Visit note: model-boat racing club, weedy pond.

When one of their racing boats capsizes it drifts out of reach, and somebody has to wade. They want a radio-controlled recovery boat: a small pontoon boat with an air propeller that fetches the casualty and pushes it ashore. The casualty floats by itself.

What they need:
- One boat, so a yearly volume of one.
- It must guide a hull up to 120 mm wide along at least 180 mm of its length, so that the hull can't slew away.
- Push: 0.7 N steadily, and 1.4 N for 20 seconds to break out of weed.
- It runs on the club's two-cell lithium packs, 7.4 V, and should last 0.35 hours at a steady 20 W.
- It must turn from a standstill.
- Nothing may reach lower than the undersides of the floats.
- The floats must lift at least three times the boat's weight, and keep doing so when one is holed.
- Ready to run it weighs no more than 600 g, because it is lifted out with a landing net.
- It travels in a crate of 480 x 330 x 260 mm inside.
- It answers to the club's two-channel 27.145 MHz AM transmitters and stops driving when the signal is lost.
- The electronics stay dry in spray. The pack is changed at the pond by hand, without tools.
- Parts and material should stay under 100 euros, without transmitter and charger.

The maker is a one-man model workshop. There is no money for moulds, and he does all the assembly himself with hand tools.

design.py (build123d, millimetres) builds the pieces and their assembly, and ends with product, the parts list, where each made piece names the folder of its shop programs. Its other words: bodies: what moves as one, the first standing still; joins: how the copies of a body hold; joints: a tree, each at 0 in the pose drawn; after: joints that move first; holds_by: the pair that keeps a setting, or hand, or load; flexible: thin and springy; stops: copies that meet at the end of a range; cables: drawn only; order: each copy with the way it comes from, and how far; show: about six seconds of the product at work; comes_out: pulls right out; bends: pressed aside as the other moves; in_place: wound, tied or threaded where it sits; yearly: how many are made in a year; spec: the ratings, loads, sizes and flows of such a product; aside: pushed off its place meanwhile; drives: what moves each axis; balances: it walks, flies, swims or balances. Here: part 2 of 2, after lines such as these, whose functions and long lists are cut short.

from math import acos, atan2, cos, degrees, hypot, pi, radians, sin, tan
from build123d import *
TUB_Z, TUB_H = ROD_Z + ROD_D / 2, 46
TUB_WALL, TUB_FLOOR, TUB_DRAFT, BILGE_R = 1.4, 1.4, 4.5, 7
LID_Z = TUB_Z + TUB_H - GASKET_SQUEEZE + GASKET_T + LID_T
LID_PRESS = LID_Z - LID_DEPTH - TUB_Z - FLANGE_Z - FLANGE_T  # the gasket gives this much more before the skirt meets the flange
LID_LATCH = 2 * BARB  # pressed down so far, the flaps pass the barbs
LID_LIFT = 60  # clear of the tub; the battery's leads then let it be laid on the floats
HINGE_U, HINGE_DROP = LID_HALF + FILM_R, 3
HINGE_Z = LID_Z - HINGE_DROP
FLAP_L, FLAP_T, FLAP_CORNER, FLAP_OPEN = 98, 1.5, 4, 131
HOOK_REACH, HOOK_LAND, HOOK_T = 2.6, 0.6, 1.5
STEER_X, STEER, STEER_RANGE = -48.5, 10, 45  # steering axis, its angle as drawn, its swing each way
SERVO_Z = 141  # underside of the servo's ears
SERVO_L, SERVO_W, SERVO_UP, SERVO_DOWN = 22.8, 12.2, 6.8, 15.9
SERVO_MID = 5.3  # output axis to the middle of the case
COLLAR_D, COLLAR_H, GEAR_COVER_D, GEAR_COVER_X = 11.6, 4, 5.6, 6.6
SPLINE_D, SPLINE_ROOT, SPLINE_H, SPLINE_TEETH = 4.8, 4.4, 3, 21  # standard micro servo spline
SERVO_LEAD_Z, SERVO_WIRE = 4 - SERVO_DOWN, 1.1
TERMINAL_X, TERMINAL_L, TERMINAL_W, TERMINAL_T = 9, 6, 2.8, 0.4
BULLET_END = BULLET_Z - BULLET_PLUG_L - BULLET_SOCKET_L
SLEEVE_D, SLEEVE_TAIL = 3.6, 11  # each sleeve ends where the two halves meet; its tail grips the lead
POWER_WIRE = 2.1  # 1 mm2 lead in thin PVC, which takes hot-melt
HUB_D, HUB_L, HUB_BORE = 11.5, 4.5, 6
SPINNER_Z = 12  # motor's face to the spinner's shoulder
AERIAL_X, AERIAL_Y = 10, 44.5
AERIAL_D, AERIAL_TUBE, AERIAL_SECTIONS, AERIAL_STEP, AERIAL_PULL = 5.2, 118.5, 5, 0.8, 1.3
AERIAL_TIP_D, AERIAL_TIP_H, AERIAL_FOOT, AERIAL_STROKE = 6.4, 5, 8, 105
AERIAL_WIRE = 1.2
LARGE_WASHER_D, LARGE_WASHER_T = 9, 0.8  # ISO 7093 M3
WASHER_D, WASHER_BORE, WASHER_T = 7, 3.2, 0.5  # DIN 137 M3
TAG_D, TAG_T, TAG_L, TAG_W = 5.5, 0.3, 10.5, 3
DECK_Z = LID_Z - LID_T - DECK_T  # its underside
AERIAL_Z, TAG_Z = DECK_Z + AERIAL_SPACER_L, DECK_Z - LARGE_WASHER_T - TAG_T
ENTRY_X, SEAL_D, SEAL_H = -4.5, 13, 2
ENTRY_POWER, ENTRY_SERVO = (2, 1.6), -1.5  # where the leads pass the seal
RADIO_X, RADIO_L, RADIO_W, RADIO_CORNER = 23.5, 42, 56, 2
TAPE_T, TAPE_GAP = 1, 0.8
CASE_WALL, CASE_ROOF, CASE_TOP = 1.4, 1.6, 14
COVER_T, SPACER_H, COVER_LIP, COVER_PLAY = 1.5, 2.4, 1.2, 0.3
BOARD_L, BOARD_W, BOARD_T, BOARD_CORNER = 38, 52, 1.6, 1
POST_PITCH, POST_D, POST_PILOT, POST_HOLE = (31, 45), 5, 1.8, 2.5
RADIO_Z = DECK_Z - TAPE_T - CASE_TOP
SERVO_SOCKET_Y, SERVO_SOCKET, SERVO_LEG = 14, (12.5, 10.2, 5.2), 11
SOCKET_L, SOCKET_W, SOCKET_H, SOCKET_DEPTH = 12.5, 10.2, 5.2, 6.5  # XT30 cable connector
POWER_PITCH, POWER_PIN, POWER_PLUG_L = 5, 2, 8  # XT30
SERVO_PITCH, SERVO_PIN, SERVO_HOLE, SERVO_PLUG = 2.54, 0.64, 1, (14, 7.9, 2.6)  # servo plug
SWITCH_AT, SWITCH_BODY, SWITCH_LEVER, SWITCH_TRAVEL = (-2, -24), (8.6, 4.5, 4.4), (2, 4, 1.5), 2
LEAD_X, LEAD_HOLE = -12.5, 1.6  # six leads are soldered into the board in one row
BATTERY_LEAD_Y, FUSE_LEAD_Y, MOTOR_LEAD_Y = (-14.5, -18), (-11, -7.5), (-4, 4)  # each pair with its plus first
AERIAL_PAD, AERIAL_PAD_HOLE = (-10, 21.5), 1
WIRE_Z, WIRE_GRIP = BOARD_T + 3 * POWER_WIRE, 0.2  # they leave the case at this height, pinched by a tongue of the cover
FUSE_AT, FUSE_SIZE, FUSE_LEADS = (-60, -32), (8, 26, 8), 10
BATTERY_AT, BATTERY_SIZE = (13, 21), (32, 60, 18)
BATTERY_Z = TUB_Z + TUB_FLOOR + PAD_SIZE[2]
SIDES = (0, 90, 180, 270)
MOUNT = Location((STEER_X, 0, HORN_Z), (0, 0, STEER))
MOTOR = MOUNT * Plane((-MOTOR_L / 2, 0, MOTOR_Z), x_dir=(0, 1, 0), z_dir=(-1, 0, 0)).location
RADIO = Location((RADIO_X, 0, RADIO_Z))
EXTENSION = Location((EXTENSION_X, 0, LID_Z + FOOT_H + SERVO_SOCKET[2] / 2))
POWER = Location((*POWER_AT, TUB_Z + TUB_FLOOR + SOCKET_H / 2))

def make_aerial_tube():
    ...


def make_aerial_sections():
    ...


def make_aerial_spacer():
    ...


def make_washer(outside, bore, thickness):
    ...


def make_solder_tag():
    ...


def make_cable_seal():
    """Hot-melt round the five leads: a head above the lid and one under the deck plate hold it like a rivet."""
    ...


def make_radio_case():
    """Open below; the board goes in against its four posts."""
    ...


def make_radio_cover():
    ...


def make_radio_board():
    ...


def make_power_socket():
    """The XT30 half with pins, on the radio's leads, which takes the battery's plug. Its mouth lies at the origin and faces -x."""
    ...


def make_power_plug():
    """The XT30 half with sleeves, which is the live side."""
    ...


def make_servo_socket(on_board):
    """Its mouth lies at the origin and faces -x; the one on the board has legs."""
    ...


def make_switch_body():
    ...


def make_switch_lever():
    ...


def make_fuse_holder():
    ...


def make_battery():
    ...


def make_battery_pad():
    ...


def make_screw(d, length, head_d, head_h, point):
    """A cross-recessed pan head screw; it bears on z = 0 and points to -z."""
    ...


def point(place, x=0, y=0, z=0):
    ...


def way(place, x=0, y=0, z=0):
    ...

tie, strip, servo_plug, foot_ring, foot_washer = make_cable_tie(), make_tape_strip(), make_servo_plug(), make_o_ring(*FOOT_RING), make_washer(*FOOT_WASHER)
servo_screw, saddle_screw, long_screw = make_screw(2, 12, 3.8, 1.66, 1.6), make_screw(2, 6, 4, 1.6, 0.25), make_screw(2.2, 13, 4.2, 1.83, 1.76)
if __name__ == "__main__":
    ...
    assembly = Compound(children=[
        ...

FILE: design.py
        Location((AERIAL_X, AERIAL_Y, AERIAL_Z)) * make_aerial_tube(),  # Aerial tube-1
        Location((AERIAL_X, AERIAL_Y, AERIAL_Z)) * make_aerial_sections(),  # Aerial sections-1
        Location((AERIAL_X, AERIAL_Y, DECK_Z)) * make_aerial_spacer(),  # Aerial spacer-1
        Location((AERIAL_X, AERIAL_Y, DECK_Z), (180, 0, 0)) * make_washer(LARGE_WASHER_D, WASHER_BORE, LARGE_WASHER_T),  # Large washer-1
        Location((AERIAL_X, AERIAL_Y, TAG_Z), (0, 0, 180)) * make_solder_tag(),  # Solder tag-1
        Location((AERIAL_X, AERIAL_Y, TAG_Z - WASHER_T)) * make_washer(WASHER_D, WASHER_BORE, WASHER_T),  # Wave washer-1
        Location((AERIAL_X, AERIAL_Y, TAG_Z - WASHER_T), (180, 0, 0)) * make_screw(3, 12, 5.6, 2.4, 0.35),  # Aerial screw-1
        Location((ENTRY_X, 0, LID_Z)) * make_cable_seal(),  # Cable seal-1
        *[RADIO * Pos(side * (RADIO_L + TAPE_GAP) / 4, 0, CASE_TOP) * strip for side in (-1, 1)],  # Tape strip
        RADIO * make_radio_case(),  # Radio case-1
        RADIO * make_radio_cover(),  # Radio cover-1
        RADIO * make_radio_board(),  # Radio board-1
        *[RADIO * post * Location((0, 0, -SPACER_H - COVER_T), (180, 0, 0)) * long_screw for post in GridLocations(*POST_PITCH, 2, 2)],  # Radio screw
        RADIO * Pos(-RADIO_L / 2, SERVO_SOCKET_Y, BOARD_T + SERVO_SOCKET[2] / 2) * make_servo_socket(on_board=True),  # Servo socket-1
        RADIO * Pos(-RADIO_L / 2, SERVO_SOCKET_Y, BOARD_T + SERVO_SOCKET[2] / 2) * servo_plug,  # Servo plug-1
        EXTENSION * make_servo_socket(on_board=False),  # Extension socket-1
        EXTENSION * servo_plug,  # Servo plug-2
        RADIO * Pos(*SWITCH_AT, BOARD_T) * make_switch_body(),  # Switch body-1
        RADIO * Pos(*SWITCH_AT, BOARD_T) * make_switch_lever(),  # Switch lever-1
        Location((*FUSE_AT, DECK_Z)) * make_fuse_holder(),  # Fuse holder-1
        Location((*BATTERY_AT, TUB_Z + TUB_FLOOR)) * make_battery_pad(),  # Battery pad-1
        Location((*BATTERY_AT, BATTERY_Z)) * make_battery(),  # Battery-1
        POWER * make_power_socket(),  # Power socket-1
        POWER * make_power_plug(),  # Power plug-1
    ])

FLAPS = {f"flap {name}": (f"Flap-{k + 1}", Rot(0, 0, side)) for k, (name, side) in enumerate(zip(("bow", "port", "stern", "starboard"), SIDES))}
SOCKET_Z, EXIT_Z, SEAL_Z = RADIO_Z + BOARD_T + SERVO_SOCKET[2] / 2, RADIO_Z + WIRE_Z, DECK_Z - SEAL_H
AFT, AHEAD, DOWNWARD, UPWARD = [-1, 0, 0], [1, 0, 0], [0, 0, -1], [0, 0, 1]


def copies(name, count):
    return [f"{name}-{k + 1}" for k in range(count)]


def lead(d, colour, *stations):
    """A wire through stations on the lid, or on the body that a station names first."""
    return {"d": d, "finish": f"{colour} rubber", "through": [list(s) if isinstance(s[0], str) else ["lid", *s] for s in stations]}


def from_board(y):
    """A lead's first stations: up from its pad, then aft through the grip in the radio's wall."""
    x = RADIO_X + LEAD_X
    return [([x, y, RADIO_Z + BOARD_T], UPWARD), ([x - WIRE_Z + BOARD_T, y, EXIT_Z], AFT), ([RADIO_X - RADIO_L / 2 - 1, y, EXIT_Z], AFT)]


def motor_lead(colour, side, pad_y, loop):
    """From the board in a drip loop, up through the lid's seal, and in a free loop to its connector on the motor: 122 long, for a span of 97 at full lock."""
    x, y = ENTRY_X + ENTRY_POWER[0], -side * ENTRY_POWER[1]
    return lead(POWER_WIRE, colour, *from_board(pad_y), ([-12, pad_y, EXIT_Z], AFT), ([-20, pad_y, EXIT_Z - 8], DOWNWARD),
                ([-11, (pad_y + y) / 2, EXIT_Z - 17], AHEAD), ([x, y, EXIT_Z - 8], UPWARD), ([x, y, SEAL_Z], UPWARD), ([x, y, LID_Z + SEAL_H], UPWARD), *loop,
                *[("steering", point(MOTOR, side * TERMINAL_X, 0, z), way(MOTOR, z=1)) for z in (BULLET_END - SLEEVE_TAIL - 1, BULLET_END)])


def servo_lead(colour, k):
    """Out of the servo's aft end and down between the plates to its plug. It is cut to this length, so that no loop of it reaches the propeller."""
    y, x, z = k * SERVO_WIRE, STEER_X + SERVO_MID - SERVO_L / 2, SERVO_Z + SERVO_LEAD_Z
    plug = point(EXTENSION, SOCKET_DEPTH - SERVO_PLUG[0], k * SERVO_PITCH)
    return lead(SERVO_WIRE, colour, ([x + 0.5, y, z], AFT), ([x - 5, y, z - 5.5], DOWNWARD), ([x - 5, 1.5 * y, plug[2] + 7], DOWNWARD), (plug, AHEAD))


def extension_lead(colour, k):
    """Wired pin to pin: from its socket on the pylon's foot, forward, through the seal and with half a twist to its plug at the radio."""
    y, seal_x = k * SERVO_WIRE, ENTRY_X + ENTRY_SERVO
    return lead(SERVO_WIRE, colour, (point(EXTENSION, SERVO_SOCKET[0], k * SERVO_PITCH), AHEAD), ([-22, y, 97.5], [1, 0, -0.4]), ([-11, y, 93.5], [1, 0, -0.45]),
                ([seal_x, y, LID_Z + SEAL_H], DOWNWARD), ([seal_x, y, EXIT_Z], DOWNWARD),
                ([seal_x - 5, y + 1, EXIT_Z - 6.5], [-1, 0.5, -0.3]), ([-17, 8, EXIT_Z - 6.5 + 1.5 * y], [0, 1, 0.1]),
                ([-11, SERVO_SOCKET_Y + 1.5 * y, SOCKET_Z - 0.5], [1, 0, 0.2]),
                ([RADIO_X - RADIO_L / 2 + SOCKET_DEPTH - SERVO_PLUG[0], SERVO_SOCKET_Y + k * SERVO_PITCH, SOCKET_Z], AHEAD))


def battery_lead(colour, side):
    """From the pack's end along the floor to its plug."""
    gap = side * POWER_PITCH / 2
    return lead(POWER_WIRE, colour, ("hull", [BATTERY_AT[0] + gap, BATTERY_AT[1] - BATTERY_SIZE[1] / 2, BATTERY_Z + 5], [0, -1, 0]),
                ("hull", [10.5 + gap, -20 - gap / 2, 40], [-0.45, -1, -0.15]), ("hull", [8 + gap, -30, 38.5], [0, -1, 0]),
                ("hull", point(POWER, -POWER_PLUG_L, gap), AHEAD))


def supply_lead(colour, side, pad_y):
    """From the board down to the floor and round to the battery's connector; with the pack's own leads, 220 mm for laying the lid aside."""
    gap, floor = side * POWER_PITCH / 2, point(POWER)[2]
    return lead(POWER_WIRE, colour, *from_board(pad_y), ([-11 - gap / 2, pad_y - 9, 71], [-0.6, -1, -0.5]), ("hull", [-15 - gap, -44, 54], [0, -1, -1]),
                ("hull", [2, -58 - gap / 2, floor + 1], [1, 0, -0.2]), ("hull", [46, -58 - gap / 2, floor], AHEAD),
                ("hull", [56 + gap, -49 + gap / 4, floor], [0, 1, 0]), ("hull", point(POWER, SOCKET_L + 7.5, gap), AFT), ("hull", point(POWER, SOCKET_L, gap), AFT))


def fuse_lead(pad_y, side):
    """From its pad out of the case to the fuse holder."""
    return lead(POWER_WIRE, "#55585e", *from_board(pad_y), ([-28, pad_y - 11, EXIT_Z + 1], [-1, -0.8, 0]),
                ([FUSE_AT[0] + FUSE_SIZE[0] / 2, FUSE_AT[1] + side * FUSE_LEADS / 2, DECK_Z - FUSE_SIZE[2] / 2], AFT))


AERIAL_LEAD = lead(AERIAL_WIRE, "#4a4d55", ([AERIAL_X - TAG_L, AERIAL_Y, TAG_Z - AERIAL_WIRE / 2], [-1, 0.3, -0.2]),
                   ([-23, 55, 75], [-1, 0, -0.1]), ([-35, 44, 73], [0, -1, 0]), ([-22, 35, 73], AHEAD), ([3, 38, 74], AHEAD),
                   ([RADIO_X + AERIAL_PAD[0], RADIO_W / 2 + 1, EXIT_Z - 1.5], [0, -1, 0]),
                   ([RADIO_X + AERIAL_PAD[0], AERIAL_PAD[1] + 5, EXIT_Z - 1.5], [0, -1, 0]),
                   ([RADIO_X + AERIAL_PAD[0], AERIAL_PAD[1], RADIO_Z + BOARD_T], DOWNWARD))

BOX_NAME = "clip-lid food box 150 x 150 x 50, 0.8 l, watertight"
LID_NAME = f"lid of the {BOX_NAME}, with four film-hinged flaps and its gasket"
SERVO_NAME = "9 g servo with blue case, 4.8 to 6 V, 0.7 A, plastic gears 260:1, 0.15 N m"
MOTOR_NAME = "brushed DC motor 400 (380 can), 6 V, 15000 rpm, bronze bushes"
PROPELLER_NAME = "push-on propeller 125 x 110 with spinner, for a 2.3 mm shaft"
AERIAL_NAME = "telescopic aerial, 5 sections, 128 mm pushed in, M3 foot"
SWITCH_NAME = "angled board slide switch, one pole, 12 V 0.1 A"
HEAT_SHRINK = {"material": "polyolefin", "finish": "#e8474f plastic"}
HOT_MELT = {"bought": "hot-melt glue for polypropylene (EVA resin)", "material": "EVA resin", "finish": "#d9d58c plastic"}

product = {
    "name": "Air-propeller pontoon recovery boat",
    "yearly": 1,
    "pieces": {
        "Float": {"folder": "float", "material": "foam", "finish": "#e6cf16 foam"},  # closed-cell polyethylene of 33 kg/m3: 40 g each
        "Cross rod": {"folder": "cross_rod", "material": "aluminium 6063-T6", "finish": "aluminium"},
        "Deck plate": {"folder": "deck_plate", "material": "PC", "finish": "clear"},
        "Pylon foot": {"folder": "pylon_foot", "material": "ABS", "finish": "white plastic"},
        "Pylon plate": {"folder": "pylon_plate", "material": "ABS", "finish": "white plastic"},
        "Servo bearer": {"folder": "servo_bearer", "material": "ABS", "finish": "white plastic"},
        "Servo clamp": {"folder": "servo_clamp", "material": "ABS", "finish": "white plastic"},
        "Saddle": {"folder": "saddle", "material": "maple", "finish": "maple"},
        "Radio case": {"folder": "radio_case", "material": "ABS", "finish": "#30343c plastic"},
        "Radio cover": {"folder": "radio_cover", "material": "ABS", "finish": "#30343c plastic"},
        "Radio board": {"folder": "radio_board", "material": "FR4", "finish": "green plastic"},
        "Tape strip": {"folder": "tape_strip", "material": "foam", "finish": "white foam"},  # double-sided foam tape
        "Tub": {"bought": f"tub of the {BOX_NAME}", "material": "PP", "finish": "clear", "grams": 58},
        "Lid": {"bought": LID_NAME, "material": "PP", "finish": "clear", "grams": 35},
        "Flap": {"bought": LID_NAME, "material": "PP", "finish": "clear", "grams": 2.3},
        "Gasket": {"bought": LID_NAME, "material": "silicone", "finish": "#2f3fa6 rubber", "grams": 7},
        "Propeller": {"bought": PROPELLER_NAME, "material": "PP", "finish": "white plastic", "grams": 3.3},
        "Spinner": {"bought": PROPELLER_NAME, "material": "acetal (POM)", "finish": "black plastic", "grams": 1.4},
        "Lashing": {"bought": "braided polypropylene cord 3 mm", "material": "cord", "finish": "#f0b41e plastic", "grams": 4, "flexible": True},
        "Foot screw": {"bought": "TAPPING 2.2x13", "finish": "stainless steel"},
        "Foot washer": {"bought": "ISO7089 M2.5", "finish": "stainless steel"},
        "Foot O-ring": {"bought": "ORING 2x1.5", "material": "rubber EPDM"},
        "Outer glue bead": {**HOT_MELT, "grams": 0.1},
        "Inner glue bead": {**HOT_MELT, "grams": 0.1},
        "Cable seal": {**HOT_MELT, "grams": 0.4},
        "Servo case": {"bought": SERVO_NAME, "material": "PC", "finish": "#1b3f9c plastic", "grams": 8.3},
        "Servo output": {"bought": SERVO_NAME, "material": "acetal (POM)", "finish": "white plastic", "grams": 0.3,
                         "threads": [{"male": False, "d": 2, "pitch": 0.4, "from": [0, 0, SERVO_UP + COLLAR_H + SPLINE_H], "to": [0, 0, SERVO_UP + COLLAR_H - 2]}]},
        "Servo horn": {"bought": "servo horn, two arms, 21-tooth spline 4.8", "material": "PA6", "finish": "white plastic", "grams": 0.4},
        "Servo screw": {"bought": "TAPPING 2x12", "finish": "stainless steel"},
        "Horn screw": {"bought": "ISO7045 M2x5", "finish": "stainless steel"},
        "Saddle screw": {"bought": "ISO7045 M2x6", "finish": "stainless steel"},
        "Saddle nut": {"bought": "ISO10511 M2", "finish": "stainless steel"},
        "Motor": {"bought": MOTOR_NAME, "material": "steel", "finish": "zinc steel", "grams": 70},
        "Motor shaft": {"bought": MOTOR_NAME, "material": "steel", "finish": "steel", "grams": 1.7},
        "Cable tie": {"bought": "cable tie 3.6 x 140, nylon, 180 N", "material": "pa66", "finish": "black plastic", "grams": 0.7, "flexible": True},
        "Sleeve": {"bought": "heat-shrink sleeve 4.8, adhesive-lined, 21.5 long", **HEAT_SHRINK, "grams": 0.15},
        "Plug sleeve": {"bought": "heat-shrink sleeve 4.8, adhesive-lined, 15 long", **HEAT_SHRINK, "grams": 0.1},
        "Socket sleeve": {"bought": "heat-shrink sleeve 4.8, adhesive-lined, 7.5 long", **HEAT_SHRINK, "grams": 0.05},
        "Capacitor": {"bought": "ceramic capacitor 100 nF 50 V", "material": "ceramic, tinned copper leads", "finish": "#b8793a plastic", "grams": 0.15},
        "O-ring": {"bought": "ORING 5x2", "material": "rubber EPDM"},
        "Aerial spacer": {"bought": "brass round spacer M3 x 5, plain, outside 5", "material": "brass", "finish": "nickel", "grams": 0.5},
        "Large washer": {"bought": "large washer ISO7093 M3, 9 x 0.8, stainless steel", "material": "stainless steel 304", "finish": "stainless steel", "grams": 0.35},
        "Wave washer": {"bought": "DIN137 M3", "finish": "stainless steel"},  # locks the aerial's screw
        "Aerial tube": {"bought": AERIAL_NAME, "material": "brass", "finish": "chrome", "grams": 5,
                        "threads": [{"male": False, "d": 3, "pitch": 0.5, "from": [0, 0, 0], "to": [0, 0, AERIAL_FOOT - 1.5]}]},
        "Aerial sections": {"bought": AERIAL_NAME, "material": "brass", "finish": "chrome", "grams": 7},
        "Solder tag": {"bought": "solder tag M3, straight", "material": "brass, tinned", "finish": "tinned", "grams": 0.1},
        "Aerial screw": {"bought": "ISO7045 M3x12", "finish": "stainless steel"},
        "Radio screw": {"bought": "TAPPING 2.2x13", "finish": "stainless steel"},
        "Motor socket": {"bought": "gold connector 2 mm, socket, 25 A", "material": "brass", "finish": "gold", "grams": 0.25},
        "Motor plug": {"bought": "gold connector 2 mm, sprung pin, 25 A", "material": "brass", "finish": "gold", "grams": 0.25},
        "Power socket": {"bought": "XT30 cable plug, male, 15 A, 30 A peak", "material": "PA6, brass contacts", "finish": "#c9a227 plastic", "grams": 1},
        "Power plug": {"bought": "XT30 cable plug, female, 15 A, 30 A peak", "material": "PA6, brass contacts", "finish": "#c9a227 plastic", "grams": 1},
        "Servo socket": {"bought": "servo board socket, 3 pins at 2.54, keyed, 3 A", "material": "PA6, brass contacts", "finish": "black plastic", "grams": 0.6},
        "Extension socket": {"bought": "servo cable socket of an extension lead, 3 pins at 2.54, keyed, 3 A", "material": "PA6, brass contacts", "finish": "black plastic", "grams": 0.6},  # greased against spray
        "Servo plug": {"bought": "servo cable plug, 3 pins at 2.54, keyed, 3 A", "material": "PA6, brass contacts", "finish": "black plastic", "grams": 0.4},
        "Switch body": {"bought": SWITCH_NAME, "material": "zinc steel", "finish": "zinc steel", "grams": 0.37},
        "Switch lever": {"bought": SWITCH_NAME, "material": "pom", "finish": "black plastic", "grams": 0.04},
        "Fuse holder": {"bought": "fuse holder with mini blade fuse 7.5 A 32 V", "material": "PA6", "finish": "#30343c plastic", "grams": 4},
        "Battery pad": {"bought": "self-adhesive hook-and-loop tape 25 x 50", "material": "fabric", "finish": "grey fabric", "grams": 1},
        "Battery": {"bought": "protected lithium polymer battery pack 2S 7.4 V 1200 mAh 25 C", "material": "pouch cells in shrink film", "finish": "#8d9096 plastic", "grams": 74},  # its protection passes 15 A, 30 A peak
    },
    "bodies": {
        "hull": [],
        "lid": ["Lid-1", "Gasket-1", "Deck plate-1", "Pylon foot-1", *copies("Foot O-ring", 2), *copies("Foot washer", 2), *copies("Foot screw", 2),
                *copies("Pylon plate", 2), *copies("Outer glue bead", 4), *copies("Inner glue bead", 2), *copies("Servo bearer", 2), *copies("Servo clamp", 2), "Servo case-1",
                *copies("Servo screw", 2), "O-ring-1", "Aerial spacer-1", "Large washer-1", "Wave washer-1", "Aerial tube-1", "Solder tag-1",
                "Aerial screw-1", "Cable seal-1", *copies("Tape strip", 2), "Radio case-1", "Radio cover-1", "Radio board-1", *copies("Radio screw", 4),
                "Servo socket-1", "Extension socket-1", *copies("Servo plug", 2), "Switch body-1", "Fuse holder-1"],
        "steering": ["Servo output-1", "Servo horn-1", "Horn screw-1", "Saddle-1", *copies("Saddle screw", 2), *copies("Saddle nut", 2), "Motor-1",
                     *copies("Cable tie", 2), *copies("Motor plug", 2), *copies("Motor socket", 2), "Sleeve-1", "Plug sleeve-1", "Socket sleeve-1", "Capacitor-1"],
        "propeller": ["Motor shaft-1", "Spinner-1", "Propeller-1"],
        **{name: [flap] for name, (flap, _) in FLAPS.items()},
        "aerial": ["Aerial sections-1"],
        "switch": ["Switch lever-1"],
    },
    "joins": [
        *[[rod, noodle, "press"] for rod in copies("Cross rod", 2) for noodle in copies("Float", 2)],
        *[["Lashing-1", held, "tie"] for held in ("Tub-1", *copies("Cross rod", 2))],
        *[[plate, held, "glue"] for plate in copies("Pylon plate", 2) for held in ("Pylon foot-1", *copies("Servo bearer", 2))],  # solvent cement
        *[[bead, f"Pylon plate-{k // each + 1}", "glue"] for kind, each in (("Outer glue bead", 2), ("Inner glue bead", 1))
          for k, bead in enumerate(copies(kind, 2 * each))],  # they only fillet the corners: the foot's screws hold the pylon
        *[[tie, held, "tie"] for tie in copies("Cable tie", 2) for held in ("Motor-1", "Saddle-1")],
        *[[part, "Motor-1", "solder"] for part in ("Capacitor-1", "Motor plug-1", "Motor socket-2")],
        ["Sleeve-1", "Motor socket-1", "glue"], ["Plug sleeve-1", "Motor plug-2", "glue"], ["Socket sleeve-1", "Motor socket-2", "glue"],
        ["Spinner-1", "Motor shaft-1", "press"],  # it pulls off by hand
        ["Cable seal-1", "Lid-1", "glue"], ["Cable seal-1", "Deck plate-1", "glue"],
        ["Fuse holder-1", "Deck plate-1", "glue"], ["Extension socket-1", "Pylon foot-1", "glue"],  # hot-melt, which peels off when warm
        *[[strip, held, "glue"] for strip in copies("Tape strip", 2) for held in ("Deck plate-1", "Radio case-1")],
        *[[part, "Radio board-1", "solder"] for part in ("Servo socket-1", "Switch body-1")],
        *[[f"{use} plug-{k}", f"{use} socket-{k}", "press"] for use, k in (("Power", 1), ("Servo", 1), ("Motor", 1), ("Motor", 2))],  # sprung contacts, pulled apart by hand
        ["Servo plug-2", "Extension socket-1", "press"],
        ["Battery pad-1", "Tub-1", "glue"], ["Battery pad-1", "Battery-1", "glue"],  # two stuck-on halves that hook together and pull apart
    ],
    "joints": [
        {"name": "lid", "type": "slide", "on": "hull", "moves": "lid", "at": [0, 0, LID_Z], "axis": UPWARD, "range": [-LID_PRESS, LID_LIFT],
         "comes_out": True, "after": {name: 90 for name in FLAPS}, "holds_by": "hand"},  # shut, the flaps hold it; open, it is lifted off and laid on the floats
        {"name": "steering", "type": "hinge", "on": "lid", "moves": "steering", "at": point(MOUNT), "axis": UPWARD, "range": [-STEER_RANGE - STEER, STEER_RANGE - STEER]},
        {"name": "propeller", "type": "hinge", "on": "steering", "moves": "propeller", "at": point(MOTOR), "axis": way(MOTOR, z=-1)},
        *[{"name": name, "type": "hinge", "on": "lid", "moves": name, "at": point(side, HINGE_U, 0, HINGE_Z), "axis": way(side, y=-1),
           "range": [0, FLAP_OPEN], "after": {"lid": -LID_LATCH},
           "holds_by": [flap, "Tub-1"]}  # its hooks snap past the lug's barb, and lie past centre under the gasket's push
          for name, (flap, side) in FLAPS.items()],
        {"name": "aerial", "type": "slide", "on": "lid", "moves": "aerial", "at": [AERIAL_X, AERIAL_Y, AERIAL_Z + AERIAL_TUBE], "axis": UPWARD,
         "range": [0, AERIAL_STROKE], "holds_by": ["Aerial sections-1", "Aerial tube-1"]},  # only the first of its four stages is drawn out
        {"name": "switch", "type": "slide", "on": "lid", "moves": "switch", "at": point(RADIO, *SWITCH_AT, BOARD_T + SWITCH_BODY[2] / 2), "axis": AHEAD,
         "range": [0, SWITCH_TRAVEL], "holds_by": ["Switch lever-1", "Switch body-1"]},  # drawn on; off at the other end
    ],
    "stops": [{"joint": name, "at": FLAP_OPEN, "between": [flap, "Lid-1"]} for name, (flap, _) in FLAPS.items()],
    "bends": [["Gasket-1", "Tub-1"]],  # the rim presses further into the gasket while a flap passes its barb
    "drives": [
        {"joint": "steering", "by": ["Servo case-1", "Servo output-1"], "rated": 0.05, "peak": 0.15, "speed": 500},
        {"joint": "propeller", "by": ["Motor-1", "Motor shaft-1"], "rated": 0.012, "peak": 0.024, "speed": 72000},  # at the controller's limits, 3.8 A and 7 A
    ],
    "balances": True,  # it floats
    # 7.4 V rail: 2S pack (30 A peak) > battery plug, the isolator > 7.5 A fuse > motor switch Q3 and logic switch Q2. 1 mm2 leads.
    # 5 V servo rail: step-down converter U1 (2 A) behind Q2 > servo socket. 5 V logic rail: its own regulator U4 (0.15 A) > receiver, controller, current amplifier.
    # Motor: Q3 > 5 milliohm shunt > red lead > motor > black lead > MOSFET Q1, with freewheel diode D1. The controller holds its current to
    #   7 A (0.024 N m, 12,000 rpm, 1.6 N) for 23 s from cold, then to 3.8 A (0.012 N m, 8,500 rpm, 0.8 N); a blocked propeller or 10 A cuts it off.
    #   The propeller pushes, so the shaft turns clockwise seen from its end: the red lead goes to the motor's unmarked terminal, the black one to its plus mark.
    # Servo (0.7 A stalled), with its own potentiometer and driver: timer output OC1B > extension lead through the lid > plug in the pylon. 150 degrees a second while the propeller runs.
    # Aerial: solder tag > grey lead > receiver U3, for any two-channel 27.145 MHz AM transmitter. Pack voltage: divider > controller.
    # Stop: Q3 and Q1 are in series, and either stops the motor. The slide switch opens Q3 directly; so do a transmitter that is switched off, a fault and the watchdog.
    #   The boat wakes disarmed, so the lid is shut and opened with the motor cut off; the operator arms it from the transmitter, two seconds hard over with the throttle closed.
    # There is no brake, and the propeller has no guard. The extension's plug goes down through the lid first, then the motor's sleeves come up, and the hole is potted.
    "cables": [
        motor_lead("#e8474f", 1, MOTOR_LEAD_Y[0], [([6, -5, 104], [0.8, -0.1, 1]), ([24, 9, 166], [-1, 1, 1])]),
        motor_lead("black", -1, MOTOR_LEAD_Y[1], [([28, -12, 163], [-0.5, 0.7, 1])]),
        *[run(colour, k) for run in (servo_lead, extension_lead) for colour, k in (("black", -1), ("#b3262c", 0), ("white", 1))],
        battery_lead("#e8474f", 1), battery_lead("black", -1),
        supply_lead("#e8474f", 1, BATTERY_LEAD_Y[0]), supply_lead("black", -1, BATTERY_LEAD_Y[1]),
        fuse_lead(FUSE_LEAD_Y[0], -1), fuse_lead(FUSE_LEAD_Y[1], 1),
        AERIAL_LEAD,
    ],
    "order": [
        {"group": "connector", "steps": [
            {"put": ["Power plug-1"]},
            {"put": ["Power socket-1"], "from": AHEAD, "travel": 12}]},
        {"group": "hull", "steps": [
            {"put": ["Float-2"]},
            {"put": copies("Cross rod", 2), "from": [0, -1, 0], "travel": 100},
            {"put": ["Float-1"], "from": [0, -1, 0], "travel": 100},
            {"put": ["Tub-1"], "from": UPWARD, "travel": 40},
            {"put": ["Lashing-1"], "in_place": "tied"},
            {"put": ["Battery pad-1"], "from": UPWARD, "travel": 60},
            {"put": ["Battery-1"], "from": UPWARD, "travel": 60},
            {"put": ["@connector"], "from": UPWARD, "travel": 60}]},  # joined last, with the lid lying on the floats
        {"group": "board", "steps": [
            {"put": ["Radio board-1"]},
            {"put": ["Servo socket-1"], "from": UPWARD, "travel": 10},
            {"put": ["Switch body-1", "Switch lever-1"], "from": UPWARD, "travel": 10}]},
        {"group": "radio", "steps": [
            {"put": ["Radio case-1"]},
            {"put": ["@board"], "from": DOWNWARD, "travel": 25},
            {"put": ["Radio cover-1"], "from": DOWNWARD, "travel": 15},
            {"put": copies("Radio screw", 4), "from": DOWNWARD, "travel": 20},
            {"put": copies("Tape strip", 2), "from": UPWARD, "travel": 10}]},

        {"group": "pylon", "steps": [
            {"put": ["Pylon plate-1"]},
            {"put": ["Pylon foot-1", *copies("Servo bearer", 2)], "from": [0, -1, 0], "travel": 10},
            {"put": ["Pylon plate-2"], "from": [0, -1, 0], "travel": 10},
            {"put": copies("Foot O-ring", 2), "from": DOWNWARD, "travel": 10}]},
        {"group": "saddle", "steps": [
            {"put": ["Saddle-1"]},
            {"put": ["Servo horn-1"], "from": DOWNWARD, "travel": 10},
            {"put": copies("Saddle screw", 2), "from": UPWARD, "travel": 15},
            {"put": copies("Saddle nut", 2), "from": DOWNWARD, "travel": 10}]},
        {"group": "motor", "steps": [
            {"put": ["Motor-1", "Motor shaft-1"]},
            {"put": ["Spinner-1", "Propeller-1"], "from": way(MOTOR, z=1), "travel": 20},
            {"put": ["Capacitor-1"], "from": DOWNWARD, "travel": 20},
            {"put": ["Motor plug-1", "Motor socket-2"], "from": way(MOTOR, z=-1), "travel": 10},
            {"put": ["Socket sleeve-1"], "from": way(MOTOR, z=-1), "travel": 15}]},
        *[{"group": name, "steps": [{"put": [half]}, {"put": [sleeve], "from": way(MOTOR, z=-1), "travel": 15}]}
          for name, half, sleeve in (("red lead", "Motor socket-1", "Sleeve-1"), ("black lead", "Motor plug-2", "Plug sleeve-1"))],
        {"group": "deck", "steps": [
            {"put": ["Lid-1", "Gasket-1", *copies("Flap", 4)]},
            {"put": ["Deck plate-1"], "from": DOWNWARD, "travel": 25},
            {"put": ["@pylon"], "from": UPWARD, "travel": 15},
            {"put": copies("Foot washer", 2), "from": DOWNWARD, "travel": 25},
            {"put": copies("Foot screw", 2), "from": DOWNWARD, "travel": 25},
            {"put": copies("Outer glue bead", 4), "in_place": "poured"},
            {"put": copies("Inner glue bead", 2), "in_place": "poured"},
            {"put": ["Aerial spacer-1"], "from": UPWARD, "travel": 10},
            {"put": ["O-ring-1"], "from": UPWARD, "travel": 10},
            {"put": ["Aerial tube-1", "Aerial sections-1"], "from": UPWARD, "travel": 15},
            *[{"put": [part], "from": DOWNWARD, "travel": 25} for part in ("Large washer-1", "Solder tag-1", "Wave washer-1", "Aerial screw-1", "@radio", "Fuse holder-1")],
            {"put": ["Extension socket-1"], "from": AHEAD, "travel": 20},
            {"put": ["Servo plug-1"], "from": AFT, "travel": 12},
            {"put": ["Cable seal-1"], "in_place": "poured"},  # all that follows comes off again without opening the seal
            {"put": ["Servo case-1", "Servo output-1"], "from": UPWARD, "travel": 25},
            {"put": ["Servo clamp-1"], "from": AFT, "travel": 10},
            {"put": ["Servo clamp-2"], "from": AHEAD, "travel": 10},
            {"put": copies("Servo screw", 2), "from": UPWARD, "travel": 20},
            {"put": ["Servo plug-2"], "from": AFT, "travel": 25},
            {"put": ["@saddle"], "from": UPWARD, "travel": 15},
            {"put": ["Horn screw-1"], "from": UPWARD, "travel": 15},
            {"put": ["@motor"], "from": UPWARD, "travel": 70},
            {"put": copies("Cable tie", 2), "in_place": "tied"},
            {"put": ["@red lead"], "from": way(MOTOR, z=-1), "travel": 15},
            {"put": ["@black lead"], "from": way(MOTOR, z=-1), "travel": 15}]},
        {"put": ["@deck"]},
        {"put": ["@hull"], "from": DOWNWARD, "travel": 40, "aside": {flap: way(side, x=HOOK_REACH + 0.5) for flap, side in FLAPS.values()}},  # the flaps stand open, and are snapped shut last
    ],
    "show": [
        {"move": {"aerial": 60}, "seconds": 0.8},
        {"move": {"propeller": 1080, "steering": -STEER}, "seconds": 1, "steady": True},
        {"move": {"propeller": 2520, "steering": -STEER_RANGE - STEER}, "seconds": 1.2, "steady": True},
        {"move": {"propeller": 4680, "steering": STEER_RANGE - STEER}, "seconds": 1.8, "steady": True},
        {"move": {"propeller": 6120, "steering": 0}, "seconds": 1.2, "steady": True},
    ],
    "spec": {"grams": 520, "volts": 7.4, "watts": 20, "run_hours": 0.35,
             "loads": [{"on": "Propeller-1", "newtons": 2.1, "way": way(MOTOR, z=-1), "at": point(MOTOR, z=SPINNER_Z - HUB_L / 2)},  # thrust on a full pack, without the current limit
                       {"joint": "propeller", "newton_metres": 0.083}, {"joint": "steering", "newton_metres": 0.15}]},  # both stalled, until the controller cuts off
}
